We run a fleet of humanoid robots that pick, carry and use hand tools in our warehouses, and we repair them in our own workshop. For their right arms we need a five-finger robotic hand with 21 joints, 16 of them driven.

1. We need 200 hands a year.
2. The arm ends in an ISO 9409-1-31.5-4-M5 flange: four M5 threads on a 31.5 mm circle, a 20 mm centring bore and a 5 mm dowel.
3. From that face to the middle fingertip the hand may be 280 mm long. The palm, without the thumb, may be 110 mm wide. The whole may weigh 1.4 kg.
4. It must carry a 3.5 kg round object in the whole hand, and press with 10 N at each fingertip and 15 N at the thumb's tip.
5. Each finger must bend at least 80° at its base and 85° at its middle joint, and spread 15° to each side. The thumb must meet the little fingertip.
6. Driven joints must move at 60°/s or more under rated load.
7. A grasp must hold when power is cut.
8. The arm supplies 24 V, 110 W rated with short peaks of 10 A, CAN FD and two run lines, through an eight-pin size 1B push-pull plug. Opening either run line must stop every drive.
9. The hand must report pressure at all five tips and the angle of every driven finger joint. No cable may run outside the fingers.
10. It works indoors, in dry and dusty air. No grease may lie open on the digits.
11. A worn fingertip must come off with one tool. One finger with its drives must be replaceable without dismantling the other fingers. The hand must leave the arm without undoing the M5 screws.
12. The maker is a precision machine shop. It has no tooling for casting or injection moulding, and assembles by hand at one bench.

The designer's answer:

**What a fingertip asks of the knuckle**

I take 42, 26 and 28.5 mm for a finger's three segments. The pad's contact point then lies 42 + 26 + 15 = 83 mm from the base hinge, so 10 N needs 0.83 N m there and 10 × 41 mm = 0.41 N m at the middle joint. The thumb's base segment is longer, 54.5 mm. Its 15 N acts at 95.5 mm and needs 1.43 N m. The 3.5 kg object is milder: 34 N over five digits is 6.9 N each.

Sixteen drives for 21 joints means three per finger and four in the thumb. Each digit's end joint follows its middle joint.

**Where twelve finger drives can go**

Motors inside the fingers are too weak or too big. A 10 mm gearmotor gives 0.047 N m, a small fraction of 0.83. A worm servo of 1 N m measures 13 × 23 × 40 mm, and a finger is only 18 mm deep over its pads.

Cords from the palm would fit. On a 6 mm pulley radius the base cord carries 0.83 / 0.006 = 138 N, stretches and needs re-tensioning. It also needs a lock for the power-off hold.

I choose lead screws in the palm with push rods to the fingers. A Tr4 × 1 screw at about one third efficiency cannot be driven backwards, so the drive is also the brake.

Palm width settles the motors. Two 10 mm motors side by side need a 21 mm finger pitch, and the palm comes to 97 mm over its screw heads. Two 12 mm motors need about 25 mm, which adds 16 mm and breaks the 110 mm limit. The third motor of each finger, 12 mm across, lies behind the pair.

**Two rods that bend and spread**

One screw for bend and one for spread would leave 93 N × 6.2 mm = 0.58 N m for bending, which is too little. So both side rods pull on one cross axle, 9 mm from the bend axis. Pulling together bends the finger, and pulling one against the other spreads it. The pair gives 2 × 93 × 6.2 mm = 1.15 N m before friction at the weakest angle. I rate it at 0.8 N m, and 1.45 at peak.

The knuckle between finger and palm is a Cardan piece. Its 8 mm hard-anodised journal turns in a 10 mm long bush for spread, and two stubs in its cheeks carry the bend.

**Reaching the middle joint through the knuckle**

The rear screw pushes with 275 N, 400 N at peak. Its rod passes through the hollow knuckle to a rocker hung on the cross axle. With the finger straight, the rod's ball lies within 1.5 mm of the bend axis, so base bending disturbs it little. A link then pushes a 5.3 mm lever on the middle segment. This gives 0.52 N m rated against the 0.41 needed. The rod's 1.5 mm neck sees 400 / 1.77 = 226 MPa, so the rods are heat-treated 42CrMo4. A crossed link turns the end segment through up to 88°.

Thrust ball bearings at both ends of each screw are rated 310 N on the side screws (167 N peak) and 590 N on the rear (400 N peak). Sliders run on ground 3 mm guides, which take the tilt off the nuts. Two springs per finger keep the play on one flank.

**A thumb built from four equal servos**

Rods cannot follow a thumb that swings 100°. Four worm servos of 1 N m rated and 2 N m peak do the work where it is needed:

- One in the heel swings a column.
- One in the column rolls a yoke.
- Two lie head to tail in the base segment.

The base joint needs 1.43 N m for 15 N. That is within peak, while rated torque gives 1 / 0.0955 = 10.5 N. Roll meets the same worst case. Sideways at full stretch the contact lies 108 mm from the swing axis, so swing gives 9.3 N rated and 18.5 N at peak. The middle joint needs 15 × 41 mm = 0.62 N m and has 1.

**Materials and processes for 200 sets**

Segments, knuckles, carriers, frame and thumb housing are milled from 7075. Many pocket corners have a 1.6 mm radius for a 3 mm end mill, and deep ones 2.6 mm for a 5 mm one. Arm plate and neck are turned 6061. Links, rocker plates and covers are laser cut, and the links' and rockers' eyes are then reamed in a jig. Sliders are phosphor bronze, because they rub on steel guides.

The curved shells would need moulds, so they are sintered from PA12 powder with 1.8 mm walls and painted. Only the silicone fingertip is pressed in a small mould. Its back is flat but for the sensor's pocket, so the mould parts simply.

All digit hinges run in bought PTFE-lined bushes, 30 in all, without grease. Gearmotors, screws, servos, rod ends, bearings and sensors are also bought.

**Wires that bend with the joints**

One flexible circuit, 0.1 mm thick, runs inside each finger. At the middle and end hinges it makes a loose turn and a quarter round a drum, at a radius of 2.6 mm or 26 thicknesses. Bending only opens the coil. A loop under the knuckle pays out for bend and spread. The thumb's harness has a loop below the yoke, which is exposed.

The eight-pin socket sits in the side of the neck, with two 5 A pins to each pole. Three 12 V converters feed the motors: (2 × 2.9 + 2) A × 12 V = 94 W, about 110 W with losses and logic. One run line holds the switch ahead of the converters on, and the other enables them through a temperature switch.

**Building and repairing it**

Each finger is built from its tip down, then closed into its own carrier with motors, screws and driver board. Four such modules go on the frame, each with two dowels and three screws. The thumb and power board are already on the wrist plate when the frame joins it. Shells close last. The arm plate and neck are bolted to the arm first, and three side screws then hold the hand in the neck.

One screw in the back of a fingertip frees pad and sensor, which unplug. To change a finger, the shells and main board come off and the frame is taken off the wrist plate, so that the module clears the thumb. The other fingers stay on the frame.

**Check against the brief**

- Joints: met, 21 with 16 driven.
- Flange: met. The arm plate has four 5.5 mm holes on a 31.5 mm circle, a 20 mm spigot and a 5 mm dowel hole.
- Length: met, 253.5 mm. Width: met, 97 mm.
- Mass: 1.1 kg as the working estimate, nearer 1.26 kg when I add up the pieces. Both are under 1.4 kg, to be weighed.
- Fingertip 10 N: narrowly missed on rated torque. With the base bent 90°, 0.8 / 0.083 = 9.6 N, and the rest draws on peak. Here and at the thumb, the controller presses with a short peak and then lets the screws and worms hold the force.
- Thumb 15 N: met on peak torque only.
- 3.5 kg object: to be tested. An equal share is 6.9 N for each digit, within its rated tip force.
- Bend: met joint by joint, 90° and 95°. In a full fist the finger meets the palm sooner; how far both joints close together is to be tested.
- Spread: missed for a finger that moves alone. The joint turns 20° (18° beyond 60° of base bend), but fingers have at most 6 mm between them, so the controller moves the neighbours along. A lone 15° would need over 20 mm between them, too much for a 110 mm palm. The buyer has to say whether spreading together will do, and that answer isn't in yet.
- Thumb to little finger: to be tested. It takes 98° of the 100° swing.
- Speed: met by rating as a mean over the stroke, 72°/s at the slowest joint.
- Power-off hold: screws and worms lock themselves; to be tested under vibration.
- Supply and stop: laid out as asked; rated power and stop to be tested.
- Sensing: met, with five pressure arrays, three angle sensors per finger and an encoder in each of the thumb's four servos.
- Cables: missed. They run inside along the fingers, but a short tail shows at each angle sensor's plug, and the thumb's loop lies open. The plug stands 0.8 mm off the flank, so a cover over it would be 1.3 mm thick. At the middle hinges it would strike the next finger's first segment when one finger spreads alone. The knuckles have no room for it even when all four spread together. Spread 20° toward the little finger, the index and middle knuckles lie 21 × cos 20° − 3.5 × sin 20° = 18.5 mm apart, and would take 9 + 9 + 1.3 = 19.3 mm. Flatter sensors, or another way in for their tails, have to be worked out. The loop needs a flexible boot, to be tested through swing, roll and base bend, because the rolled yoke passes close above the heel cover.
- Dry, dusty air: no open grease on the digits, but the knuckles have no boots. Dust life is to be tested.
- Fingertip, finger and hand removal: met.
- The maker's means: met, with no casting or injection tooling.
- Volume: to be tested. At one bench, 200 hands a year leave about one working day for each.

Some weak spots stay open. In a fist the rear rod works against the base joint, so the base must close first and its screws then hold it. Nothing slips under a hard knock: I have to ask the buyer which knocks to expect, then work out the links and gears for them or add a slipping clutch. With every motor rail at peak for good, I estimate the converters at 146–154 °C against a limit of 150. That is too hot, so a temperature switch beside them on the power board breaks their enable line at 115 °C, and the grasp stays locked. That it trips in time at peak, and not at rated load, is to be tested. The M2 threads in the side guides and cross axles leave 0.5 mm walls, whose strength at full tightening has to be worked out and tested before release. I know of no catalogue part for the worm servo or the 9 mm angle sensor cap, so both need a supplier's special.

The model below has neither protection for the sensors' tails nor the thumb's boot, and these hold up its release. Its boards are drawn bare, so the temperature switch doesn't show. The short peak is a matter of software and can follow before delivery.

design.py (build123d, millimetres) builds the pieces and their assembly, and ends with product, the parts list, where each made piece names the folder of its shop programs. Its other words: bodies: what moves as one, the first standing still; joins: how the copies of a body hold; joints: a tree, each at 0 in the pose drawn; loops: pins that close a linkage; couples: gears, screws, belts and cables; springs: their two ends; cables: drawn only; order: each copy with the way it comes from, and how far; show: about six seconds of the product at work; stands: false if it is held, hung or bolted down; mounted: what a wall, door or bench holds; part_of: the larger machine; yearly: how many are made in a year; spec: the ratings, loads, sizes and flows of such a product; drives: what moves each axis; tools: tool points with their payload; tolerances: datums, sizes and fits that matter, by piece. Part 1 of 4:

FILE: design.py
"""Five-finger right hand: 21 joints, 16 of them driven by screw actuators in the palm and worm servos in the thumb."""
import functools
import math
from bisect import bisect
from itertools import accumulate, pairwise

from build123d import *


# ---- Whole hand. x toward the little finger, y toward the palm; heights count from the collar's lower edge ----
COLLAR_Z = 29  # the collar above the arm's flange
FINGER_Y = -11  # plane of the finger axes
PITCH = 21
KNUCKLES = {"index": (-1.5 * PITCH, 126.5), "middle": (-0.5 * PITCH, 130), "ring": (0.5 * PITCH, 125.5), "little": (1.5 * PITCH, 121)}
SPREAD, BASE_BEND, MIDDLE_BEND, END_BEND = 20, 90, 95, 88
THUMB_SWING, THUMB_ROLL, THUMB_BASE_BEND, THUMB_MIDDLE_BEND = 100, 70, 75, 85
# Rated and peak N m, less the friction in the guides and the springs' push, and mean degrees a second under rated load.
# Each holds for its joint's weakest angle with the finger's other joints straight. A side screw pushes with 93 N (167 at peak), a rear screw with 275 N (400).
# The bent base joint shares the rear rod's force, so a fist closes base first; its screws then hold by locking themselves.
SPREAD_DRIVE, BASE_DRIVE, MIDDLE_DRIVE = (0.7, 1.3, 110), (0.8, 1.45, 75), (0.52, 0.78, 72)
SERVO_DRIVE, CRANK_DRIVE = (1, 2, 80), (1, 1.6, 80)  # the thumb's middle servo is limited to spare its links
DIGIT_PAYLOAD, TOUCH = 0.7, (0, 8.5, 15)  # a fifth of 3.5 kg, on the pad

# ---- Threads and fits ----
THREAD_PITCH = {1.6: 0.35, 2: 0.4, 2.5: 0.45, 3: 0.5}
CLEARANCE = {1.6: 1.8, 2: 2.2, 2.5: 2.7, 3: 3.4, 5: 5.5}
LEAD_IN = 0.3
TIGHT, FREE, BOND = 0.01, 0.04, 0.02  # interference of a pressed dowel, play of a spigot, gap round a bonded ring
CLOSE, JOURNAL_PLAY = 0.02, 0.01  # play of a pin in a reamed eye or a bush, and of a knuckle's journal
END_PLAY = 0.1  # beside each bush's flange in a hinge
CUTTER_R, DEEP_CUTTER_R = 1.6, 2.6  # inside corners, for a 3 and a 5 mm end mill
SNUG = 0.008  # a shaft is so much larger than its ball bearing's bore
BUSH_WALL, BUSH_RIM, BUSH_L = 0.5, 1.5, 2.5  # dry flanged bushes in all hinges; the flanges lie inside the fork and take the side load
PIN_D, PIN_HEAD, PIN_TIGHT = 3, 4, 0.015  # a hinge pin's head stops on the tongue
HINGE_TIGHT, STUB_BAND = 0.02, [0, 0.004]  # only their fit keeps hinge pins and stubs in; an overhung stub's seat is ground to these limits
DOWEL_D, WASHER = 2, (3.2, 7, 0.5)
DOWEL_BORE, EYE_BORE = DOWEL_D - TIGHT, DOWEL_D + CLOSE

# ---- Finger segments, as (y, z) about their own hinge ----
FIRST_L, MIDDLE_L, END_L = 42, 26, 28.5
HALF_W, BACK, BACK_R = 7.5, -8.5, 3
FRONT, PAD_T = 6.5, 2  # palm side
SEAM = 0.45
FORK, SLOT, ROCKER_SLOT = 5.5, 1.6, 3.3  # half widths
TONGUE = FORK - BUSH_WALL - END_PLAY
SLOT_FLOOR, FORK_DEPTH = -7.4, 7.6
HUB_R, RELIEF_R, RELIEF_Z, SHOULDER_R, TONGUE_BACK = 3.2, 6.8, 7.4, 1.2, -7.1
LEVER, EYE_R = (-4, -3.5), 1.9  # where a link pushes a segment
ANCHOR, THUMB_ANCHOR = (3.9, -2.6), (4.5, -2.4)  # fixed end of the coupling link
LINK_T, LINK_HALF = 3, 1.2
CREASE_Z, ROOT_Z, ROOT_BACK = 22.5, 5.2, -9.6  # the first segment's back rises toward the knuckle
CRANK, EAR_R = (6.4, 6.4), 3  # cross axle of the two push rods
EAR, EAR_Y, ROOT_HUB_R = 4.3, 2.8, 3.6
FLARE = (4.75, -4, 2)  # half width of the slot under the hub, and from z to z it narrows; room for the rear rod when the finger spreads
FLEX_BAY, FLEX_BAY_Z, PLUG_WINDOW = 4.3, 9, (3, -6)  # the flexible circuit passes each link in a bay; diameter and z of the window that passes the angle sensor's plug
LANE_X, LANE_R, DRUM_R = 2.4, 3.5, 2.3  # the flexible circuit's own lane round each hinge: a web keeps it from the links, a drum from the pin
FLEX_T, COIL_R, COIL_X = 0.1, 2.6, (4.3, 3.1)  # one copper layer, 1.1 wide there; its loose turn and a quarter opens to a radius of 3.3 as the hinge bends
PLUG, PLUG_IN, PLUG_GRIP = (2.4, 0.6, 2.5), 1.5, 0.02  # width, thickness and length of the plug at each sensor; depth of its socket, and its friction lock
COVER_T, COVER_SCREW_X = 1, 5.8  # a plate closes the first and middle segments and carries the pad
FIRST_COVER, MIDDLE_COVER = (11.2, 34.2, (13.3, 32)), (8.5, 18.4, (11.6,))  # from z, to z, rows of screws
FIRST_PAD, MIDDLE_PAD, PAD_W, HEAD_ROOM = (11.6, 30), (9.5, 18.2), 14, 1.9  # the last: from a screw's axis to the pad
TIP_R, TIP_BACK_R, TIP_FACE, TIP_START = 5.5, 4, -2.5, 7.3
TIP_SCREW_Z, TIP_SCREW_SUNK = 10, 1.7
SENSOR_W, SENSOR_Z, SENSOR_Y = 9, (8.3, 20), (-3.5, 1.5)  # pressure array
TIP_POCKET = (3.2, 12.6, 18.8, -7.2)  # lightens the end segment under the array: half width, from z, to z, floor
TIP_PAD = [(TIP_FACE, 14.6, TIP_START, 28.3), (1, 14.4, 7.7, 27.3), (4.5, 13.6, 8.4, 24.5), (7.3, 11.5, 9.2, 20.5), (8.5, 8.5, 10.2, 17.5)]  # y, width, from z, to z
MAGNET = (2, 1)  # magnetised across; the pins and the journal that carry one are not magnetic
CAP_D, CAP_T = 9, 1  # angle sensor on a hinge's thumb side

# ---- Knuckle and rocker, about the crossing of the bend and spread axes ----
KNUCKLE_R, KNUCKLE_WEB, KNUCKLE_Y, KNUCKLE_HALF, KNUCKLE_FORK = 4.4, 5, (-9.95, -7.1), 9, 7
ROOT_TONGUE = KNUCKLE_FORK - BUSH_WALL - END_PLAY
STUB_D, STUB_HEAD, STUB_END, KNUCKLE_FILLET = 4, 5, 3.7, 2
JOURNAL_D, JOURNAL_FILLET, JOURNAL_END, CLIP = 8, 0.7, -22.5, (5, 11, 0.7)
JOURNAL_COAT = 0.025  # hard anodising adds this to the journal's diameter
SPREAD_BUSH, BUSH_Y = (JOURNAL_D, 10, 10), (-20.3, -10)  # the bush lies flush with the back of its seat, clear of the journal's fillet
AXLE_D, AXLE_GROOVE, TRUNNION_D = 4, (3.2, 0.8), 3  # the side rods' upper balls sit on the axle's own ends
AXLE_WASHER, AXLE_THREAD = (3.2, 5.5, 0.3), 3.5  # a washer behind each ball overlaps the ear, and keeps the axle from walking
ROCKER_BALL, ROCKER_PIN, ROCKER_T = (-0.7, -1.2), (-2.4, 3.7), 1.2
ROD_END, AXLE_ROD_END = (DOWEL_D, 4.4, 2.8, 6, 2), (TRUNNION_D, 5, 3.7, 6.6, 1.6)  # bore, ball, its collar, eye, the eye's width
BALL_W, ROD_SHANK_D, ROD_END_L = 4, 2.8, 8
ROD_CENTRES, ROD_D, ROD_THREAD, ROD_SWING = 31.5, 2.2, 4, 20

# ---- Springs that keep each finger's drive on one flank: wire, outside, active coils, free length ----
OPENING_SPRING, CLOSING_SPRING = (0.6, 6.2, 16, 35), (0.7, 5.2, 37.5, 37)
SPRING_Y, SPRING_Z, SPRING_LEDGE = 2.2, (9.8, 31.3), 1.2  # the opening spring, from a spur on the middle link to two ledges in the first segment: 6.3 to 10 N, and 760 MPa at most
SPRING_ROOM_Z, SPRING_ROOM_WALL = (15, 30.5), 1.5  # the wide part of its room lies between the cover's screws
TINE_HALF, TINE_END, SPUR_Z = 1.4, 28.5, (4.7, 8.9)  # the spur's tine guides it; the spur's underside, at root and tip
SPRING_LUG, SPRING_HOLE = (8, -42.3), 1.4  # the closing spring, from the cross axle to a lug on the carrier: 13.5 to 4.5 N, and 950 MPa at most in its hooks
HOOK_L = (3.5, 6.5)  # its raised hook keeps the coil below the rocker

# ---- Finger drive, as (x, y) under the knuckle ----
SIDE_SCREW, SIDE_GUIDE = (5.25, 0.2), (7.8, -5.8)
REAR_SCREW, REAR_GUIDE = (0, -13.5), (5.7, -10.5)  # a guide on each side of the rear screw takes its rod's side force
CLEVIS_REACH, CLEVIS_NOSE, SLIDER_H, SLIDER_R = 7, 2.1, 8, 3.7  # each rod's lower ball sits on a dowel between two cheeks
SIDE_CHEEK_Y = 4.2  # from here a side slider's cheeks are twice as high as their nose is long
SCREW_D, SCREW_LEAD, NUT_D, NUT_PLAY, TONGUE_T = 4, 1, 6, 0.1, 1.4
GUIDE_D, GUIDE_L, GUIDE_PLAY, GUIDE_EYE_R = 3, 36, 0.03, 2.3  # the guide, not the nut, keeps a slider from tilting
TIE_Z, TIE_THREAD, TIE_SOCKET = (-50.4, -13.4), 4, 3.05  # the side guides tie bracket to carrier, ahead of the posts: their shoulders, threads and seats
TIE_FLOOR, DECK_Y = 1.5, -3.2  # under a tie in the carrier; front of the raised deck on the bracket that takes the ties' threads
TIE_RECESS, TIE_RECESS_GAP = 4.5, 2.2  # DIN 974 room for a tie screw's head; it opens to the flank, and by a gap to the motor's seat, so that no skin is left
SIDE_EYE, REAR_EYE = (-7, 7), (-10.5, 4)  # a slider's eye on its guide, from z to z
SIDE_THRUST, REAR_THRUST, THRUST_PLAY = (3, 6, 2.8), (3, 8, 3.5), 0.1  # F3-6M and F3-8M, at both ends of each screw; they centre themselves in their seats
SCREW_BUSH, SHIM = (3, 4, 2), (3, 6, 0.2)  # a bush behind each thrust bearing; DIN 988 shims are picked for 0.02 of end float
MODULE_HALF, MODULE_BACK, MODULE_FRONT = 10.3, -19.5, 7.5
BRACKET_Z, BLOCK_Z = (-17.5, -12), (-54.5, -44)
POST_X, POST_Y, POST_SCREW, UPRIGHT, UPRIGHT_R = 4.6, -13.3, (8.4, -15.4), 3.9, 6.4
BLOCK_HOLE = (5.5, -5.7)  # diameter and y of the hole that lightens the carrier
FRAME_SCREWS, FRAME_DOWELS = [(-7.5, -30), (7.5, -30), (7.5, -50.5)], [(-7.5, -50.5), (7.5, -42)]  # x, z
SIDE_SCREW_Y, SIDE_SCREW_Z = -16, -37
NOSE_D, NOSE_L, NOSE_FLAT, GRUB_L = 8, 4, 3, 3  # a gearmotor's pilot; a set screw on its flat clocks and holds it
ROD_SLOT = (2.4, -8.5, -1)  # half width, from y, to y
FLEX_NOTCH = (10, -11.6)  # the flexible circuit is laid into the bracket from the side
PROP_W, PROP_Y, PROP_TOP = 1.1, 9.6, -13  # props on each bracket, under the palm shell's ribs
SIDE_MOTOR, REAR_MOTOR = (10, 33), (12, 36)  # diameter, length
SPREAD_SENSOR_Y, TAB_HALF = JOURNAL_END - 0.4, 2
SIDE_STROKE, REAR_STROKE = [-15, 3.2], [-0.3, 10.4]
BOARD_T, DRIVER_BOARD, DRIVER_SCREW_Z, DRIVER_LIP = 1, (20, -87, -45), -48.3, 0.9  # width, from z, to z
POST_H, SADDLE = 5, (2.2, 5)  # standoff on a driver board; half width and length of the saddle behind it

# ---- Thumb ----
THUMB_AT, THUMB_ANGLE, THUMB_L = (-41.7, 54.5), 52.5, 54.5  # x and height of the base bend axis; lean from the fingers
THUMB_AXIS_Y = -2.5  # that axis lies behind the line of the outer hinges
SWING_AT, SWING_SERVO_TURN = (-3, 18), -30
SERVO_HALF, SERVO_R, WORM, SERVO_MOTOR = 6.5, 8, 8.5, (13, 24)  # room for a steel wheel of 20 teeth, module 0.6
SERVO_HOLES, SERVO_HUB_D, HEX, SERVO_LEAD = [(13, -5), (13, 5)], 9, 6, (-5.3, 13.8, SERVO_R)
SERVO_FIT, HUB_STEP = 0.03, 0.3  # room round a servo in its pocket, and between its hub and a shoulder
THUMB_BACK, THUMB_FRONT, THUMB_HEEL_R, THUMB_HEEL = -16.3, 13.8, 9.2, (10, 3)  # the last: z and radius of the corner behind the heel
THUMB_HALF_W, THUMB_EDGE_R, THUMB_WALL, THUMB_PAD = 11.5, 4, 9.5, (7, 12, 45.5, 1.5)  # a pad on each half: width, from z, to z, thickness
THUMB_CRANK_Z, THUMB_LINK_X, THUMB_LINK_T, THUMB_CRANK_X, THUMB_CRANK_T = 40.25, 6.65, 1.2, 7.9, 1.5
CRANK_HEX, HEX_TIGHT = 5, 0.02  # the crank shaft's ends
THUMB_SCREWS = [(-11.3, 5.4), (10.7, 41), *[(-y, THUMB_CRANK_Z + z) for y, z in SERVO_HOLES]]
THUMB_SCREW_SEAT, THUMB_BAY_Z, THUMB_POCKET = 9, 9.5, (-14.6, -10.2, 49.6, 55.4)  # the last lightens its back: from y, to y, from z, to z
THUMB_BOARD, THUMB_BOARD_SCREW = (-13.4, 10.9, 14.6, 31.6), (-1.2, 23)  # from y, to y, from z, to z
THUMB_PORTS = {"harness": (6.4, 20.5), "base": (6.4, 27.9), "middle": (-8.9, 26.4)}  # y, z of its plugs
THUMB_FLEX_PORT, THUMB_CHANNEL = (-1.2, 29.2), (9, 2)  # the harness's way past the base servo: y, depth
YOKE_R, YOKE_HALF, YOKE_BASE = 5.6, 13.5, (-15.3, -11.3)  # x from the swing axis
YOKE_GAP, COLLAR_L = THUMB_WALL + BUSH_WALL + END_PLAY, THUMB_WALL + BUSH_WALL - SERVO_HALF
ROLL_BEARING, TAIL_BEARING, SWING_BEARING = (10, 15, 4), (5, 11, 4), (17, 23, 4)  # 6700, MR115 and 6703
SWING_SERVO_Z, SWING_BEARING_Z = 9, (18, 27)
COLUMN_Z, COLUMN_FLOOR, HEAD_Z, HEAD_X, LEAD_NOTCH = 15.9, 21.5, (41.5, 44.9), -11, (4.2, 40.6)  # the last: width, floor
CABLE_CLIP, CABLE_CLIP_AT = (1.6, 3.5, 0.5, 4), (0.5, 45.5)  # bore, reach, thickness, width; y, z of its screw on the column
MOUNT_R, MOUNT_FOOT, MOUNT_THREAD = 13.2, 18, 5.8
MOUNT_SCREWS, MOUNT_DOWELS = [(-18, 13.3), (-11.9, 2.6), (12.7, 19)], [(-16.3, 5.3), (11.4, 13.5)]

# ---- Wrist ----
COLLAR_R, COLLAR_LIP, COLLAR_SCREW_Z = 29, 2.5, 5.8
COLLAR_BAND = (1.6, 8.5, -80, 78)  # raised band on the back shell: height, top, from bearing, over degrees
NECK_D, NECK_BORE, FLANGE_D, FLANGE_Z, FLANGE_PCD = 34, 28, 53, (10, 15), 45
NECK_PILOT, NECK_FLOOR = (20, 2), 2  # diameter and length of its spigot in the arm plate
SPIGOT_D, SPIGOT_H, SPIGOT_BORE = NECK_BORE - FREE, 15, 20  # the wrist plate's spigot in the neck
NECK_SCREWS, NECK_SCREW_SEAT = (-8, 98, 155), 16.6  # bearings of the screws that hold it, and radius of their heads
SOCKET_Z, SOCKET_BEARING, SOCKET_THREAD, SOCKET_FLANGE = -7.3, 45, (12, 1), (14, 1.5)  # a size 1B push-pull socket: M12 x 1, flange 14
SOCKET_WALL, SOCKET_NOTCH = (7.5, 12), 14.3  # the spigot's two flats, from its axis; the flange seats on the outer, in a notch of the neck
FLANGE_DOWEL = (FLANGE_PCD / 2, 157.5)  # radius, bearing
ISO_PCD, ISO_PILOT, ISO_DOWEL, PILOT_H, PILOT_BORE = 31.5, 20, 5, 2, 16  # ISO 9409-1-31.5-4-M5
COLLAR_SCREWS = {"back": [270], "heel": [25, 165]}  # bearings
GUIDE_SCREWS = (-20, -36)  # bearings
BASE_R, BASE_T, UPSTAND = 27, 9, (14, -20, -13, 31)  # half width, from y, to y, top
FOOT_SCREWS, FOOT_SCREW_SUNK, FOOT_DOWELS = [(x, z) for x in (-7.5, 7.5) for z in (20.5, 27.5)], 8, [(-11.3, 24), (11.3, 24)]
HEAT_POST, GAP_PAD = [(14.5, 8.6), (25.5, 8.6), (22.9, 13.8), (14.5, 13.8)], 0.5  # takes the converters' heat to the wrist
GUIDE_PATH = [(26.7, 19.5, -68, 5), (21, 23, -61, 9), (15, 28, -50, 12), (9, 28.4, -39, 12), (3, 28.4, -29, 12)]  # z, radius, bearing, width

# ---- Frame and boards ----
FRAME_Y, FRAME_HALF, FRAME_LUG, LUG_Z = (-33, FINGER_Y + MODULE_BACK), 41.5, 43, 58
CABLE_WINDOW, MOTOR_RELIEF = (3, 18, 33, 42), (3.6, 0.6)  # from x, to x, from z, to z; half width and depth of a groove behind each rear motor
FRAME_RIB_HALF, RIB_TOE_HALF, RIB_RUN_OUT = 1.5, 3, 6  # a rib between two rear motors widens at its end, and runs out into the plate on this radius
RIB_TOES = [((x0 + x1) / 2, min(z0, z1) + BLOCK_Z[0] - 0.5) for (x0, z0), (x1, z1) in pairwise(KNUCKLES.values())]  # x, z, just under the carriers
MAIN_BOARD, MAIN_BOARD_Y, MAIN_SCREWS = (66, 62, 96), -34.3, [(x, z) for x in (-30, 30) for z in (73, 91)]
MAIN_PORT = -10.5  # x of its plug
LINK_PINS = ["LOGIC", "GND", "CAN_H", "CAN_L", "BUS_A", "BUS_B", "WATCH1", "FEED", "RAIL", "WATCH2"]  # between the power board and the main board
BUS_PORT, FLEX_PORT, MOTOR_PORT_Z, REAR_PORT = -3.7, 6.3, -58, 6  # plugs on a driver board
POWER_PORTS = {"inlet": (-21.2, -4.4), "signals": (-22.9, -15.6), "link": (-13.8, -4.5), "index": (-6.2, -6), "middle": (3.1, -6), "ring": (12.4, -6), "little": (21.7, -6),
               "thumb": (-22.9, 6.8), "roll": (-22.9, 14.6), "swing": (25, -16.4)}  # x, y of the plugs on the power board
POWER_BOARD_Z, POWER_POSTS = 21, [(-17, -16), (17.6, -16), (17.2, 18.1)]
BOARD_REST = (-22.3, 12, 1.6)  # x, y, radius of a boss on the thumb mount that backs the board under the thumb's plugs
STANDOFF_FLATS = {POST_H: 4, POWER_BOARD_Z - BASE_T: 3.5}
POWER_BOARD = [(-26, -19.7), (-14.3, -19.7), (-14.3, -12.5), (14.3, -12.5), (14.3, -19.7), (29.5, -19.7), (31.5, -12), (31.5, 13), (27, 20.8), (10.8, 20.8), (10.3, 15.5), (8.7, 11), (6, 4),
               (-13, 4), (-18, 10), (-18, 19), (-26, 19)]

# ---- Shells: height, left, right, y of the seam, y of the back and its fullness, y of the palm side and its fullness ----
SKIN = [(COLLAR_LIP, -29, 29, 0, -29, 2, 29, 2), (9, -29, 29, 0, -29, 2, 29, 2), (15, -30, 31, -2, -32, 2.1, 33.8, 2.3),
        (21, -35, 36, -6, -37, 2.5, 35, 2.7), (27, -41, 41.5, -10, -40.5, 3, 35, 2.8), (35, -46, 45.5, -13, -42, 3.6, 35, 2.8),
        (46, -47.5, 47.5, -13, -42, 4.2, 35, 2.8), (60, -47.5, 48, -13, -42, 4.5, 35, 2.8), (90, -47, 48, -13, -42, 4.6, 35, 2.8),
        (102, -46.5, 47.5, -13, -42, 5, 35, 2.8), (107, -46.2, 47.1, -13, -40.4, 5.3, 35, 2.8), (116, -45.5, 46.2, -13, -38.7, 5.5, 35, 2.8),
        (124, -45, 45.4, -13, -37.4, 6, 35, 2.8), (144, -44, 44.4, -13, -35, 6, 35, 2.8)]
WALL, SHELL_GAP, BOSS_ROOT = 1.8, 0.1, 0.3  # the last: how far a screw's boss reaches into the wall
PALM_Y, PALM_FULLNESS, HEEL_TOP, HEEL_R = 4.8, 9, 36.5, 6
RIM = [(-52, 108), (-44, 126.5), (-38, 133), (-31.5, 137.3), (-21.5, 133.7), (-10.5, 140.8), (2, 133.7), (10.5, 136.3), (24, 129),
       (31.5, 131.5), (39, 128.5), (45.5, 124.5), (52, 114)]  # the scalloped edge
RIM_ROLL = [(-10, 0), (-20, 0), (-28, 0.1), (-32.5, 1.1), (-36, 4), (-41, 13)]  # y, drop of the edge there
RIM_Y = FINGER_Y - 10.6
BUMP_R, BUMP_L, BUMP_Y, BUMP_UP = 5.5, 8, -34, -0.5
DISH = [(-43.5, 31.5, 33.5, 17), (-42, 28, 37, 14), (-40.4, 25.5, 40, 11.5), (-39.4, 22, 44, 8)]  # y, half width, lower edge, corner radius
DISH_TOP, DISH_TILT = 112, 2.6
SCOOP_W, SCOOP_Z, SCOOP_Y = 19, (14, 30.5), (-32.6, -37.8)
PALM_PAD, PALM_PAD_Y, PALM_PAD_T, PAD_HOLE = (72, 66), 4.4, 2, 5  # width and lower edge; it reaches up to the shell's edge
RIB_W, HEAD_RECESS = 2.8, (-3, 13.5, 40, 63, 1.2)  # the thumb column's head swings through the recess: from x, to x, from z, to z, depth
SHELL_SEAT = {"lug": 47, "carrier": 45.8}  # x under the side screws' heads

CUT, CLIP_TO = Mode.SUBTRACT, Mode.INTERSECT
X, Y, Z = Vector(1, 0, 0), Vector(0, 1, 0), Vector(0, 0, 1)
UP = (Align.CENTER, Align.CENTER, Align.MIN)


# ======== Sketches and holes ========
def polar(r, degrees):
    return r * math.cos(math.radians(degrees)), r * math.sin(math.radians(degrees))


def chain(*circles):
    """The face inside tangents round circles (u, v, r), anticlockwise. No r: a corner; r < 0: a hollow."""
    circles = [(*c, 0)[:3] for c in circles]
    normals = []
    for (u0, v0, r0), (u1, v1, r1) in zip(circles, circles[1:] + circles[:1]):
        normals.append(math.atan2(v1 - v0, u1 - u0) - math.acos(max(-1, min(1, (r0 - r1) / math.hypot(u1 - u0, v1 - v0)))))
    on = lambda c, a: Vector(c[0] + c[2] * math.cos(a), c[1] + c[2] * math.sin(a))
    edges = []
    for k, c in enumerate(circles):
        a, b, ahead = normals[k - 1], normals[k], circles[(k + 1) % len(circles)]
        if c[2]:
            turn = (b - a) % math.tau if c[2] > 0 else -((a - b) % math.tau)
            edges.append(Edge.make_three_point_arc(on(c, a), on(c, a + turn / 2), on(c, b)))
        if (on(c, b) - on(ahead, b)).length > 1e-5:
            edges.append(Edge.make_line(on(c, b), on(ahead, b)))
    face = Face(Wire(edges))
    return face if face.normal_at().Z > 0 else -face


def corners(*points):
    """A polygon, anticlockwise, whose corners (u, v, r) are rounded by r."""
    circles = []
    for k, (u, v, r) in enumerate((*p, 0)[:3] for p in points):
        a, b = ((Vector(*q[:2]) - Vector(u, v)).normalized() for q in (points[k - 1], points[(k + 1) % len(points)]))
        centre = Vector(u, v) + (a + b).normalized() * (r / math.sin(math.radians(a.get_angle(b)) / 2)) if r else Vector(u, v)
        circles.append((centre.X, centre.Y, math.copysign(r, b.cross(a).Z)))
    return chain(*circles)


def patch(u0, u1, v0, v1, r=0):
    return corners((u0, v0, r), (u1, v0, r), (u1, v1, r), (u0, v1, r))


def disc(u, v, r):
    return Face(Wire.make_circle(r, Plane((u, v, 0))))


def hexagon(flats, turn=0):
    return corners(*[polar(flats / math.sqrt(3), turn + 60 * k) for k in range(6)])


def mirrored(*half):
    """The corners of a symmetric outline from those of its right half, bottom to top."""
    return [*half, *[(-p[0], *p[1:]) for p in reversed(half)]]


def side(sketch, x=0):
    """A sketch in (y, z) at x; it extrudes toward +x."""
    return Plane.YZ.offset(x) * sketch


def front(sketch, y=0):
    """A sketch in (x, z) at y; it extrudes toward the back of the hand."""
    return Plane.XZ.offset(-y) * sketch


def plan(sketch, z=0):
    return Plane.XY.offset(z) * sketch


def lathe(*points):
    """Half a section (r, z), to be revolved about z."""
    return front(corners(*points))


def boss(d, start, axis, length, mode=Mode.ADD):
    with Locations(Plane(Vector(start), z_dir=axis)):
        Cylinder(d / 2, length, align=UP, mode=mode)


def countersink(d, start, axis):
    with Locations(Plane(Vector(start), z_dir=axis)):
        Cone(d / 2, 0.3, d / 2 - 0.3, align=UP, mode=CUT)


def hole(d, start, axis, depth, lead_in=0):
    boss(d, start, axis, depth, CUT)
    if lead_in:
        countersink(d + 2 * lead_in, start, axis)


def tapped(size, start, axis, depth):
    """A blind thread, drilled two pitches deeper."""
    hole(size, start, axis, depth)
    hole(size - THREAD_PITCH[size], start, axis, depth + 2 * THREAD_PITCH[size])


def hollow_between(a, b, r):
    """Centre of the round of radius r that touches two circles (u, v, r), on the right going from a to b."""
    span, ra, rb = math.dist(a[:2], b[:2]), a[2] + r, b[2] + r
    bearing = math.atan2(b[1] - a[1], b[0] - a[0]) - math.acos((ra ** 2 + span ** 2 - rb ** 2) / (2 * ra * span))
    return a[0] + ra * math.cos(bearing), a[1] + ra * math.sin(bearing)


def link_outline(a, b, shifts):
    """A link with an eye at each end, lying along u from its first eye. At each eye its waist is central (0) or shifted all to one side (1, -1)."""
    span = math.dist(a, b)

    def hollow(end, way):
        if way == shifts[end]:
            return []
        neck = LINK_HALF + way * shifts[end] * (EYE_R - LINK_HALF) + 2
        blend = math.sqrt((EYE_R + 2) ** 2 - neck ** 2)
        return [(span - blend if end else blend, way * neck, -2)]

    return chain((0, 0, EYE_R), *hollow(0, -1), *hollow(1, -1), (span, 0, EYE_R), *hollow(1, 1), *hollow(0, 1))


# ======== Finger segments ========
def finger_section(back=BACK):
    return corners((-HALF_W, back, BACK_R), (HALF_W, back, BACK_R), (HALF_W, 12), (-HALF_W, 12))


def shoulder(hub, r, z=0):
    """Centre of a round of radius r that stands on the level z and touches a hinge's hub from the back."""
    return -math.sqrt((hub + r) ** 2 - (z + r) ** 2), z + r


def fork_end(length):
    y, z = shoulder(FRONT, CUTTER_R)
    return [(0, length, FRONT), (y, length + z, -CUTTER_R), (BACK, length)]


def bush_seat(bore):
    return bore + 2 * BUSH_WALL


def cut_fork(length):
    """The fork in which the next segment turns: pocket, open end, the bushes' seats and the coupling link's anchor."""
    extrude(front(patch(-FORK, FORK, length - FORK_DEPTH, length + 12, 2.1), 12), 12 - SLOT_FLOOR, mode=CUT)
    extrude(front(patch(-FORK, FORK, length, length + 12, 0), 12), 24, mode=CUT)
    for way, bore in ((1, PIN_D), (-1, PIN_HEAD)):
        hole(bush_seat(bore), (way * HALF_W, 0, length), -way * X, HALF_W)
    hole(DOWEL_BORE, (-HALF_W, ANCHOR[0], length + ANCHOR[1]), X, 2 * HALF_W, 0.2)


def tongue_outline(*body):
    return chain((TONGUE_BACK, SEAM), (*LEVER, EYE_R), (0, 0, HUB_R), *body, (BACK, 9), (BACK, SEAM))


def drill_tongue():
    hole(PIN_D, (-TONGUE, 0, 0), X, 2 * TONGUE, 0.15)
    hole(DOWEL_BORE, (-TONGUE, *LEVER), X, 2 * TONGUE, 0.2)


def cut_flex_lane(top):
    """In the tongue's side away from the pin's head: round the drum, past the lever's eye, and on along a ledge."""
    eye = EYE_R - 0.1
    lane = chain((LEVER[0] + eye, -8), (8, -8), (8, 6), (-LANE_R, 6), (0, 0, LANE_R), (*LEVER, -eye))
    extrude(side(lane - disc(0, 0, DRUM_R), LANE_X), TONGUE - LANE_X, mode=CUT)
    extrude(front(patch(-SLOT, TONGUE, HUB_R + 0.2, top, SLOT - 0.05), 12), 12 + LANE_R, mode=CUT)


def cover_screws(cover):
    return [(way * COVER_SCREW_X, z) for z in cover[2] for way in (-1, 1)]


def tap_for(cover):
    for x, z in cover_screws(cover):
        tapped(1.6, (x, FRONT, z), -Y, 3.6)


def make_first_segment():
    with BuildPart() as part:
        body = chain((ROOT_BACK, ROOT_Z), (FRONT, ROOT_Z), *fork_end(FIRST_L), (ROOT_BACK, FIRST_L))
        extrude(side(body), HALF_W, both=True)
        sections = [plan(finger_section(back), z) for back, z in ((ROOT_BACK, ROOT_Z), (BACK, CREASE_Z), (BACK, FIRST_L + FRONT + 1))]
        loft(sections, ruled=True, mode=CLIP_TO)
        blend = CRANK[1] + math.sqrt((EAR_R + 2) ** 2 - (FRONT + 2 - CRANK[0]) ** 2)
        ear = chain((-5.5, ROOT_Z), (0, 0, ROOT_HUB_R), (*hollow_between((0, 0, ROOT_HUB_R), (*CRANK, EAR_R), 2), -2), (*CRANK, EAR_R), (FRONT + 2, blend, -2), (FRONT, blend + 2), (-5.5, blend + 2))
        extrude(side(ear), EAR, both=True)
        for x in (EAR, -HALF_W):  # room for the push rods' ends
            extrude(side(patch(EAR_Y, 16, -8, blend, 3), x), HALF_W - EAR, mode=CUT)
        extrude(side(chain((-5.5, ROOT_Z), (0, 0, ROOT_HUB_R), (EAR_Y, ROOT_Z))), ROOT_TONGUE, both=True)
        seat = SPRING_Z[1]
        slot = corners(*mirrored(FLARE[:2], (ROCKER_SLOT, FLARE[2]), (ROCKER_SLOT, seat - 2)))
        spring_room = patch(-ROCKER_SLOT - CUTTER_R, ROCKER_SLOT + CUTTER_R, SPRING_ROOM_Z[0], seat, CUTTER_R)
        for pocket in (slot, spring_room, patch(-SLOT, SLOT, seat, FIRST_L), patch(-FLEX_BAY, FLEX_BAY, seat + SPRING_LEDGE, FIRST_L, CUTTER_R)):
            extrude(front(pocket, 12), 12 - SLOT_FLOOR, mode=CUT)
        inside = HALF_W - SPRING_ROOM_WALL
        extrude(front(patch(-inside, inside, *SPRING_ROOM_Z, 2.1), 12), 12 - BACK - BACK_R, mode=CUT)
        cut_fork(FIRST_L)
        tap_for(FIRST_COVER)
        hole(PLUG_WINDOW[0], (-HALF_W, 0, FIRST_L + PLUG_WINDOW[1]), X, HALF_W, LEAD_IN)
        for way in (1, -1):
            hole(STUB_D, (way * ROOT_TONGUE, 0, 0), -way * X, ROOT_TONGUE, 0.1)
        hole(AXLE_D, (-EAR, *CRANK), X, 2 * EAR, 0.1)
    return part.part


def make_middle_segment():
    with BuildPart() as part:
        extrude(side(chain((BACK, SEAM), (*shoulder(RELIEF_R, SHOULDER_R, SEAM), SHOULDER_R), (0, 0, -RELIEF_R), (FRONT, RELIEF_Z), *fork_end(MIDDLE_L))), HALF_W, both=True)
        notch = (*polar((HUB_R + RELIEF_R) / 2, 60), (HUB_R - RELIEF_R) / 2)  # the anchor pin swings in here
        extrude(side(tongue_outline(notch, (FRONT, RELIEF_Z), (FRONT, 9))), TONGUE, both=True)
        extrude(plan(finger_section(), -10), MIDDLE_L + 20, mode=CLIP_TO)
        extrude(front(patch(-SLOT, SLOT, -10, MIDDLE_L), 12), 12 - SLOT_FLOOR, mode=CUT)
        extrude(front(patch(-FLEX_BAY, LANE_X, FLEX_BAY_Z, MIDDLE_L, CUTTER_R), 12), 12 - SLOT_FLOOR, mode=CUT)
        extrude(front(patch(0, FLEX_BAY, RELIEF_R, MIDDLE_L), 12), 12 + LANE_R, mode=CUT)  # the flexible circuit is stuck to this ledge
        cut_flex_lane(FLEX_BAY_Z)
        cut_fork(MIDDLE_L)
        tap_for(MIDDLE_COVER)
        drill_tongue()
    return part.part


def make_end_segment():
    with BuildPart() as part:
        extrude(front(patch(-HALF_W, HALF_W, -12, END_L, TIP_R), TIP_FACE), TIP_FACE - BACK)
        fillet(part.faces().sort_by(Axis.Y)[0].edges(), TIP_BACK_R)
        relief = chain((BACK - 1, -13), (8, -13), (8, RELIEF_R), (0, 0, RELIEF_R), (*shoulder(RELIEF_R, SHOULDER_R, SEAM), -SHOULDER_R), (BACK - 1, SEAM))
        for x in (TONGUE, -HALF_W - 1):
            extrude(side(relief, x), HALF_W + 1 - TONGUE, mode=CUT)
        extrude(plan(patch(-TONGUE, TONGUE, -10, 0), SEAM), -14, mode=CUT)
        tongue = chain((TONGUE_BACK, SEAM), (*LEVER, EYE_R), (0, 0, HUB_R), (TIP_FACE, TIP_START - 0.3), (TONGUE_BACK, TIP_START - 0.3))
        extrude(side(tongue), TONGUE, both=True)
        extrude(front(patch(-SLOT, SLOT, -10, 4, SLOT - 0.05), 12), 12 - SLOT_FLOOR, mode=CUT)
        extrude(front(patch(-SLOT, SLOT, 0, TIP_SCREW_Z - 1), 12), 12 + LANE_R, mode=CUT)
        cut_flex_lane(TIP_SCREW_Z)
        seat = patch(-SENSOR_W / 2 - 0.1, SENSOR_W / 2 + 0.1, SENSOR_Z[0] - 0.1, SENSOR_Z[1] + 0.1, CUTTER_R)
        extrude(front(seat, TIP_FACE), TIP_FACE - SENSOR_Y[0], mode=CUT)
        half, z0, z1, floor = TIP_POCKET
        extrude(front(patch(-half, half, z0, z1, 2), TIP_FACE), TIP_FACE - floor, mode=CUT)
        hole(CLEARANCE[1.6], (0, BACK, TIP_SCREW_Z), Y, 8)
        hole(3.3, (0, BACK, TIP_SCREW_Z), Y, TIP_SCREW_SUNK)
        drill_tongue()
    return part.part


def tip_sensor_body():
    with BuildPart() as body:
        extrude(front(patch(-SENSOR_W / 2, SENSOR_W / 2, *SENSOR_Z, CUTTER_R), SENSOR_Y[1]), SENSOR_Y[1] - SENSOR_Y[0])
    return body.part


def facing(point, z_dir, x_dir=None):
    return Plane(origin=Vector(point), z_dir=z_dir, **({"x_dir": x_dir} if x_dir else {})).location


TIP_SOCKET = facing((LANE_X, (SENSOR_Y[0] + TIP_FACE) / 2, SENSOR_Z[0]), -Z, X)
CAP_SOCKET, TAB_SOCKET = facing((CAP_D / 2, 0, CAP_T / 2), X, Y), facing((TAB_HALF, -9.5, CAP_T / 2), X, Y)
PLUG_TAIL = (0, 0, PLUG[2] - PLUG_IN)


def plug_body(less=0):
    """The socket's mouth lies on z = 0; the cut corner keys it."""
    width, thickness, length = PLUG
    u, v, key = (width - less) / 2, (thickness - less) / 2, 0.3
    with BuildPart() as part:
        extrude(plan(corners((-u, -v), (u, -v), (u, v - key), (u - key, v), (-u, v)), -PLUG_IN), length)
    return part.part


def make_sensor_plug():
    """It ends a branch of the digit's flexible circuit."""
    return plug_body()


def make_tip_sensor():
    """Its socket is in the foot, behind the pad: with the one screw out, the fingertip lifts off and unplugs."""
    with BuildPart() as part:
        add(tip_sensor_body())
        hole(1.6, (0, SENSOR_Y[0], TIP_SCREW_Z), Y, 4)
        add(TIP_SOCKET * plug_body(PLUG_GRIP), mode=CUT)
    return part.part


def tip_pad_skin():
    return [front(corners((-w / 2, z0, 1.5), (w / 2, z0, 1.5), (w / 2, z1, 0.37 * w), (-w / 2, z1, 0.37 * w)), y) for y, w, z0, z1 in TIP_PAD]


def make_tip_pad():
    """Moulded by itself, and bonded over the sensor with a silicone that cures cold."""
    with BuildPart() as part:
        loft(tip_pad_skin())
        add(tip_sensor_body(), mode=CUT)
    return part.part


def segment_cover(cover):
    with BuildPart() as part:
        extrude(patch(-HALF_W, HALF_W, *cover[:2], 1), COVER_T)
        with Locations(*cover_screws(cover)):
            Cylinder(CLEARANCE[1.6] / 2, COVER_T, align=UP, mode=CUT)
    return part.part


def make_first_cover():
    return segment_cover(FIRST_COVER)


def make_middle_cover():
    return segment_cover(MIDDLE_COVER)


def segment_pad(span, cover):
    """Its lower end passes between the heads of the cover's screws."""
    (z0, z1), neck, shoulder_z = span, COVER_SCREW_X - HEAD_ROOM, cover[2][0] + HEAD_ROOM
    with BuildPart() as part:
        extrude(corners(*mirrored((neck, z0, 1), (neck, shoulder_z, HEAD_ROOM), (PAD_W / 2, shoulder_z, 1), (PAD_W / 2, z1, 2))), PAD_T)
    return part.part


def make_first_pad():
    return segment_pad(FIRST_PAD, FIRST_COVER)


def make_middle_pad():
    return segment_pad(MIDDLE_PAD, MIDDLE_COVER)


# ======== Knuckle, rocker, links and pins ========
def make_knuckle():
    with BuildPart() as part:
        extrude(side(chain((KNUCKLE_Y[0], -KNUCKLE_WEB), (KNUCKLE_Y[1] + KNUCKLE_FILLET, -KNUCKLE_WEB), (0, 0, KNUCKLE_R),
                           (KNUCKLE_Y[1] + KNUCKLE_FILLET, KNUCKLE_WEB), (KNUCKLE_Y[0], KNUCKLE_WEB))), KNUCKLE_HALF, both=True)
        extrude(plan(patch(-KNUCKLE_FORK, KNUCKLE_FORK, KNUCKLE_Y[1], 12, KNUCKLE_FILLET)), 6, both=True, mode=CUT)
        boss(JOURNAL_D - JOURNAL_PLAY - JOURNAL_COAT, (0, KNUCKLE_Y[0], 0), -Y, KNUCKLE_Y[0] - JOURNAL_END)
        end, root = part.edges().filter_by(GeomType.CIRCLE).sort_by(Axis.Y)[:2]
        fillet(root, JOURNAL_FILLET)
        chamfer(end, LEAD_IN)
        groove = disc(0, 0, JOURNAL_D) - disc(0, 0, CLIP[0] / 2)
        extrude(front(groove, BUSH_Y[0] - 0.05), CLIP[2] + 0.05, mode=CUT)
        hole(MAGNET[0] + 0.05, (0, JOURNAL_END, 0), Y, MAGNET[1])
        for way in (1, -1):
            hole(bush_seat(STUB_HEAD), (way * KNUCKLE_HALF, 0, 0), -way * X, KNUCKLE_HALF)
    return part.part


ROCKER_HOLES = [(CRANK, AXLE_D + FREE), (ROCKER_PIN, DOWEL_BORE), (ROCKER_BALL, DOWEL_BORE)]


def make_rocker_plate():
    with BuildPart() as part:
        axle, ball = (*CRANK, EAR_R), (*ROCKER_BALL, 2.2)
        extrude(chain(axle, (*ROCKER_PIN, 2.2), ball, (*hollow_between(ball, axle, 3.2), -3.2)), ROCKER_T)
        for at, d in ROCKER_HOLES:
            hole(d, (*at, 0), Z, ROCKER_T)
    return part.part


MIDDLE_LINK = (ROCKER_PIN, (LEVER[0], FIRST_L + LEVER[1]))
COUPLING_LINK = (ANCHOR, (LEVER[0], MIDDLE_L + LEVER[1]))
THUMB_LINK = ((LEVER[0], THUMB_L + LEVER[1]), (LEVER[0], THUMB_CRANK_Z + LEVER[1]))


def link(ends, thickness, *extras, shifts=(0, 0)):
    with BuildPart() as part:
        for sketch in (link_outline(*ends, shifts), *extras):
            extrude(sketch, thickness)
        with Locations((0, 0, 0), (math.dist(*ends), 0, 0)):
            Cylinder(EYE_BORE / 2, thickness, align=UP, mode=CUT)
    return part.part


def make_middle_link():
    """The opening spring stands on its spur, round the tine."""
    (y0, z0), (y1, z1), seat, rim = *MIDDLE_LINK, SPRING_Z[0], SPRING_Y + OPENING_SPRING[1] / 2
    near, far = SPRING_Y - TINE_HALF, SPRING_Y + TINE_HALF
    spur = corners((y0, SPUR_Z[0]), (rim, SPUR_Z[1], 0.5), (rim, seat), (far, seat), (far, TINE_END, 1), (near, TINE_END, 1), (near, seat), (y0, seat))
    return link(MIDDLE_LINK, LINK_T, Rot(0, 0, -math.degrees(math.atan2(z1 - z0, y1 - y0))) * Pos(-y0, -z0) * spur)


def make_coupling_link():
    """Cranked, to clear each hinge pin."""
    return link(COUPLING_LINK, LINK_T, shifts=(-1, 1))


def make_thumb_link():
    """Bowed, to clear the crank shaft."""
    return link(THUMB_LINK, THUMB_LINK_T, shifts=(-1, -1))


PIN_CHAMFER = 0.15


def stepped_pin(steps, magnet=True):
    """Steps are (diameter, to z). The upper end holds the angle sensor's magnet."""
    with BuildPart() as part:
        for (d, top), bottom in zip(steps, [0, *(z for _, z in steps)]):
            boss(d, (0, 0, bottom), Z, top - bottom)
        chamfer(part.edges().sort_by(Axis.Z)[0], PIN_CHAMFER)
        if magnet:
            hole(MAGNET[0] + 0.05, (0, 0, steps[-1][1]), -Z, MAGNET[1])
    return part.part


HINGE_PIN_L = 2 * HALF_W
HINGE_PIN_STEPS = [(PIN_D - CLOSE, HALF_W - TONGUE), (PIN_D + HINGE_TIGHT, HALF_W + TONGUE), (PIN_HEAD - CLOSE, HINGE_PIN_L)]  # journal, which leads the way; press seat; head
STUB_STEPS = [(STUB_D + HINGE_TIGHT, ROOT_TONGUE - STUB_END), (STUB_HEAD - CLOSE, KNUCKLE_HALF - STUB_END)]


def make_hinge_pin():
    return stepped_pin(HINGE_PIN_STEPS)


def make_knuckle_stub():
    return stepped_pin(STUB_STEPS)


BALL_X = EAR + AXLE_WASHER[2] + BALL_W / 2
AXLE_HALF = BALL_X + BALL_W / 2 - 0.1


def make_cross_axle():
    """A screw in each end draws ball and washer against its shoulder, and carries none of the rod's force. The closing spring's hook lies in the groove."""
    with BuildPart() as part:
        r, trunnion, (groove, width) = (AXLE_D + PIN_TIGHT) / 2, (TRUNNION_D - JOURNAL_PLAY) / 2, AXLE_GROOVE
        half = [(groove / 2, width / 2), (r, width / 2), (r, EAR - PIN_CHAMFER), (r - PIN_CHAMFER, EAR), (trunnion, EAR, 0.2),
                (trunnion, AXLE_HALF - PIN_CHAMFER), (trunnion - PIN_CHAMFER, AXLE_HALF), (0, AXLE_HALF)]
        revolve(lathe(*[(p[0], -p[1], *p[2:]) for p in reversed(half)], *half), Axis.Z)
        for way in (1, -1):
            tapped(2, (0, 0, way * AXLE_HALF), -way * Z, AXLE_THREAD)
    return part.part


HOOK_R = (AXLE_GROOVE[0] + CLOSING_SPRING[0]) / 2
CLOSING_ENDS = [(0, SPRING_LUG[0], SPRING_LUG[1] + 0.25), (0, CRANK[0], CRANK[1] + HOOK_R)]
OPENING_ENDS = [(0, SPRING_Y, z) for z in SPRING_Z]


def coil(size, length):
    wire, outside = size[:2]
    return sleeve(outside - 2 * wire, outside, length)


def make_opening_spring():
    return coil(OPENING_SPRING, math.dist(*OPENING_ENDS))


def make_closing_spring():
    with BuildPart() as part:
        wire, length = CLOSING_SPRING[0], math.dist(*CLOSING_ENDS)
        add(Pos(0, 0, HOOK_L[0]) * coil(CLOSING_SPRING, length - sum(HOOK_L)))
        for way, z, hook in zip((-1, 1), (HOOK_R, length - HOOK_R), HOOK_L):
            boss(wire, (0, HOOK_R, z), -way * Z, hook - HOOK_R + wire)
            revolve(plan(disc(0, HOOK_R, wire / 2), z), Axis((0, 0, z), way * X), 230)
    return part.part


ROD_BODY = ROD_CENTRES - 2 * ROD_END_L


def make_push_rod():
    with BuildPart() as part:
        a, b, neck = ROD_BODY / 2, ROD_BODY / 2 + ROD_THREAD, 0.75
        half = [(ROD_D / 2, a), (neck, a), (neck, a + 0.8), (1, a + 0.8), (1, b - 0.25), (neck, b), (0, b)]
        revolve(lathe(*[(r, -z) for r, z in reversed(half)], *half), Axis.Z)
    return part.part


# ======== Finger drive ========
def either_side(point):
    return [(-point[0], point[1]), point]


SCREW_SEATS = [*[(spot, SIDE_THRUST) for spot in either_side(SIDE_SCREW)], (REAR_SCREW, REAR_THRUST)]
SIDE_SLIDER_GUIDE = (SIDE_GUIDE[0] - SIDE_SCREW[0], SIDE_GUIDE[1] - SIDE_SCREW[1])
REAR_SLIDER_GUIDE = (REAR_GUIDE[0] - REAR_SCREW[0], REAR_GUIDE[1] - REAR_SCREW[1])
CLEVIS, CLEVIS_WALL, CLEVIS_TIP, SIDE_CLEVIS_X = BALL_W / 2 + 0.05, 3, CLEVIS_REACH + CLEVIS_NOSE, BALL_X - SIDE_SCREW[0]

TIE_L, DECK_Z = TIE_Z[1] - TIE_Z[0], TIE_Z[1] + TIE_THREAD
BOARD_FACE = MODULE_FRONT + BOARD_T
GRUB_Z, EYE_NOTCH_DEPTH = BLOCK_Z[0] + NOSE_L / 2, SIDE_EYE[1] - SLIDER_H / 2 + 0.1
GRUBS = [*[((x, MODULE_FRONT, GRUB_Z), -1, MODULE_FRONT - y) for x, y in either_side(SIDE_SCREW)], ((0, MODULE_BACK, GRUB_Z), 1, REAR_SCREW[1] - MODULE_BACK)]  # mouth, way in y, to the axis


def bore_slider(guides, eye, clevis_x=0):
    extrude(patch(clevis_x - CLEVIS, clevis_x + CLEVIS, SLIDER_R + 0.05, 14, CUTTER_R), SLIDER_H, both=True, mode=CUT)
    hole(DOWEL_BORE, (clevis_x - SLIDER_R, CLEVIS_REACH, 0), X, 2 * SLIDER_R)
    hole(NUT_D + FREE, (0, 0, SLIDER_H / 2), -Z, SLIDER_H)
    for guide in guides:
        boss(2 * GUIDE_EYE_R, (*guide, eye[0]), Z, eye[1] - eye[0])
        hole(GUIDE_D + GUIDE_PLAY, (*guide, eye[1]), -Z, eye[1] - eye[0], 0.2)


def make_side_slider():
    with BuildPart() as part:
        inner, outer = SIDE_CLEVIS_X - CLEVIS_WALL, SIDE_CLEVIS_X + CLEVIS_WALL
        hollow = (inner - 3.2, math.sqrt((SLIDER_R + 3.2) ** 2 - (inner - 3.2) ** 2), -3.2)  # toward the closing spring
        extrude(chain((0, 0, SLIDER_R), (*SIDE_SLIDER_GUIDE, GUIDE_EYE_R), (outer, 0), (outer, CLEVIS_TIP), (inner, CLEVIS_TIP), hollow), SLIDER_H / 2, both=True)
        for way in (1, -1):
            extrude(plan(patch(-6, 6, SIDE_CHEEK_Y, 14), way * CLEVIS_NOSE), way * SLIDER_H, mode=CUT)
        bore_slider([SIDE_SLIDER_GUIDE], SIDE_EYE, SIDE_CLEVIS_X)
    return part.part


def make_rear_slider():
    with BuildPart() as part:
        u, v = REAR_SLIDER_GUIDE
        blend = (CLEVIS_WALL + CUTTER_R, v + math.sqrt((GUIDE_EYE_R + CUTTER_R) ** 2 - (u - CLEVIS_WALL - CUTTER_R) ** 2), -CUTTER_R)
        nut, eye = (0, 0, SLIDER_R), (u, v, GUIDE_EYE_R)
        extrude(chain(nut, *mirrored((*hollow_between(nut, eye, CUTTER_R), -CUTTER_R), eye, blend, (CLEVIS_WALL, CLEVIS_TIP))), SLIDER_H / 2, both=True)
        bore_slider(either_side(REAR_SLIDER_GUIDE), REAR_EYE)
    return part.part


def make_tie_guide():
    """Gripped in a collet and screwed into the bracket up to its shoulder; a screw from below draws its foot into the carrier."""
    with BuildPart() as part:
        r, neck, top = GUIDE_D / 2, 0.75, TIE_L + TIE_THREAD
        revolve(lathe((0, 0), (r - 0.1, 0), (r, 0.1), (r, TIE_L), (neck, TIE_L), (neck, TIE_L + 0.8), (1, TIE_L + 0.8), (1, top - 0.25), (neck, top), (0, top)), Axis.Z)
        tapped(2, (0, 0, 0), Z, TIE_THREAD + 0.2)
    return part.part


def cut_screw_seats(z, way, notch_r):
    """From the face at z: the thrust bearings' seats, the bushes' seats behind them, and notches for the side sliders' eyes."""
    for (x, y), (_, outside, height) in SCREW_SEATS:
        hole(outside + THRUST_PLAY, (x, y, z), way * Z, height)
        hole(SCREW_BUSH[1], (x, y, z), way * Z, 7)
    x, y, _ = Vector(*SIDE_GUIDE) + Vector(*polar(notch_r - GUIDE_EYE_R - 0.2, -40))
    for hand in (-1, 1):
        extrude(plan(chain((hand * x, y, notch_r), (hand * (x + 5), y, notch_r)), z), way * EYE_NOTCH_DEPTH, mode=CUT)


def make_carrier():
    with BuildPart() as part:
        bottom, top = BLOCK_Z
        extrude(plan(patch(-MODULE_HALF, MODULE_HALF, MODULE_BACK, MODULE_FRONT, 1), bottom), top - bottom)
        lip = patch(-MODULE_HALF, MODULE_HALF, MODULE_FRONT - 1, PROP_Y)  # squares the driver board and backs the palm shell
        extrude(plan(lip, top), -DRIVER_LIP)
        for way in (1, -1):
            extrude(plan(patch(*sorted((way * POST_X, way * MODULE_HALF)), MODULE_BACK, POST_Y, 1), top), BRACKET_Z[0] - top)
        y, z = SPRING_LUG
        extrude(plan(patch(-1.7, 1.7, y - 0.7, y + 0.7), top), z + 1.9 - top)
        hole(SPRING_HOLE, (0, y + 0.7, z), -Y, 1.4)
        cut_screw_seats(top, -1, 3.1)
        for (x, y), _ in SCREW_SEATS:
            hole(NOSE_D, (x, y, bottom), Z, NOSE_L + 0.3, LEAD_IN)
        for mouth, way, depth in GRUBS:
            hole(2, mouth, way * Y, depth)
        hole(BLOCK_HOLE[0], (0, BLOCK_HOLE[1], top), -Z, top - bottom)
        for x, y in either_side(REAR_GUIDE):
            hole(GUIDE_D + BOND, (x, y, top), -Z, top - bottom)
        for x, y in either_side(SIDE_GUIDE):
            hole(TIE_SOCKET, (x, y, top - EYE_NOTCH_DEPTH), -Z, top - EYE_NOTCH_DEPTH - TIE_Z[0], LEAD_IN)
            hole(CLEARANCE[2], (x, y, bottom), Z, top - bottom)
        for (x, y), motor in zip(either_side(SIDE_GUIDE), either_side(SIDE_SCREW)):
            for width, end in ((TIE_RECESS, (2 * x, y)), (TIE_RECESS_GAP, motor)):
                extrude(plan(chain((x, y, width / 2), (*end, width / 2)), bottom), TIE_Z[0] - TIE_FLOOR - bottom, mode=CUT)
        for x, y in either_side(POST_SCREW):
            tapped(2, (x, y, BRACKET_Z[0]), -Z, 5.3)
        for x, z in FRAME_SCREWS:
            tapped(2, (x, MODULE_BACK, z), Y, 4.3)
            if z > top:  # in the posts the tap drill runs right through
                hole(2 - THREAD_PITCH[2], (x, MODULE_BACK, z), Y, POST_Y - MODULE_BACK)
        for x, z in FRAME_DOWELS:
            hole(DOWEL_BORE, (x, MODULE_BACK, z), Y, 4)
        hole(2.5, (MODULE_HALF, SIDE_SCREW_Y, SIDE_SCREW_Z), -X, 2 * MODULE_HALF)
        tapped(2, (0, MODULE_FRONT, DRIVER_SCREW_Z), -Y, 2.8)
    return part.part


def make_board_saddle():
    """Lies between the two side motors and backs the driver board under its plugs."""
    with BuildPart() as part:
        half, length = SADDLE
        extrude(patch(-half, half, SIDE_SCREW[1] + 2.5, MODULE_FRONT), length)
        for x, y in either_side(SIDE_SCREW):
            hole(SIDE_MOTOR[0] + 0.05, (x, y, 0), Z, length)
    return part.part


def make_knuckle_bracket():
    with BuildPart() as part:
        bottom, top = BRACKET_Z
        nose = SIDE_SCREW[1] + SIDE_THRUST[1] / 2 + 0.9
        prop = [(MODULE_HALF, PROP_Y), (MODULE_HALF - PROP_W, PROP_Y), (MODULE_HALF - PROP_W, nose, CUTTER_R)]
        extrude(plan(corners(*mirrored((UPRIGHT, SPREAD_SENSOR_Y), (MODULE_HALF, MODULE_BACK + 2.5), *prop)), bottom), top - bottom)
        extrude(plan(patch(-MODULE_HALF, MODULE_HALF, nose, PROP_Y), top), PROP_TOP - top, mode=CUT)  # the side rods' ends dip to here
        deck = mirrored((UPRIGHT, BUSH_Y[0]), (UPRIGHT, POST_Y + 0.3), (FLEX_NOTCH[0] - 2, POST_Y + 0.3, 1.5), (FLEX_NOTCH[0] - 2, BUSH_Y[1] + 1, 2.1),
                        (MODULE_HALF, BUSH_Y[1] + 1), (MODULE_HALF, DECK_Y))
        extrude(plan(corners(*deck), top), DECK_Z - top)
        half, y0, y1 = ROD_SLOT  # the rear push rod comes in from the front and swings here
        extrude(plan(patch(-SLOT, SLOT, DECK_Y, 12), bottom), top - bottom, mode=CUT)
        extrude(plan(patch(-half, half, y0, y1, CUTTER_R), bottom), DECK_Z - bottom, mode=CUT)
        waist = -math.sqrt((UPRIGHT_R + 2) ** 2 - (UPRIGHT + 2) ** 2)
        upright = chain((UPRIGHT, top), (UPRIGHT + 2, waist, -2), (0, 0, UPRIGHT_R), (-UPRIGHT - 2, waist, -2), (-UPRIGHT, top))
        extrude(front(upright, BUSH_Y[1]), BUSH_Y[1] - BUSH_Y[0])
        extrude(front(patch(-TAB_HALF, TAB_HALF, top, -6.5), BUSH_Y[0]), BUSH_Y[0] - SPREAD_SENSOR_Y)
        hole(SPREAD_BUSH[1], (0, BUSH_Y[0], 0), Y, BUSH_Y[1] - BUSH_Y[0], LEAD_IN)
        cut_screw_seats(bottom, 1, 2.5)
        x, y = FLEX_NOTCH
        extrude(plan(chain((x, y, SLOT), (x + 5, y, SLOT)), bottom), top - bottom, mode=CUT)
        for x, y in either_side(REAR_GUIDE):
            hole(GUIDE_D + CLOSE, (x, y, bottom), Z, DECK_Z - bottom, 0.2)
        for x, y in either_side(SIDE_GUIDE):
            hole(TIE_SOCKET, (x, y, bottom + EYE_NOTCH_DEPTH), Z, TIE_Z[1] - bottom - EYE_NOTCH_DEPTH, 0.2)
            hole(2, (x, y, TIE_Z[1]), Z, TIE_THREAD)
        for x, y in either_side(POST_SCREW):
            hole(CLEARANCE[2], (x, y, bottom), Z, top - bottom)
    return part.part


# ======== Thumb ========
def servo_outline(grow=0, r=2):
    """The worm servo's gearbox, seen along its output."""
    top, half = WORM + SERVO_MOTOR[0] / 2 + grow, SERVO_R + grow
    return chain((0, 0, half), (top - r, r - half, r), (top - r, half - r, r))


def servo_room(grow=SERVO_FIT, beyond=0.3, r=CUTTER_R):
    """Pocket for a servo with its motor, seen along the output."""
    top, end = WORM + SERVO_MOTOR[0] / 2 + grow, SERVO_R + SERVO_MOTOR[1] + beyond
    return [servo_outline(grow), patch(WORM - SERVO_MOTOR[0] / 2 - 1, top, 0, end, r)]


YOKE_REST = 90 + THUMB_ANGLE  # the yoke's direction from the thumb's, toward the pad side
ON_BASE_AXIS = Pos(THUMB_AXIS_Y, 0)
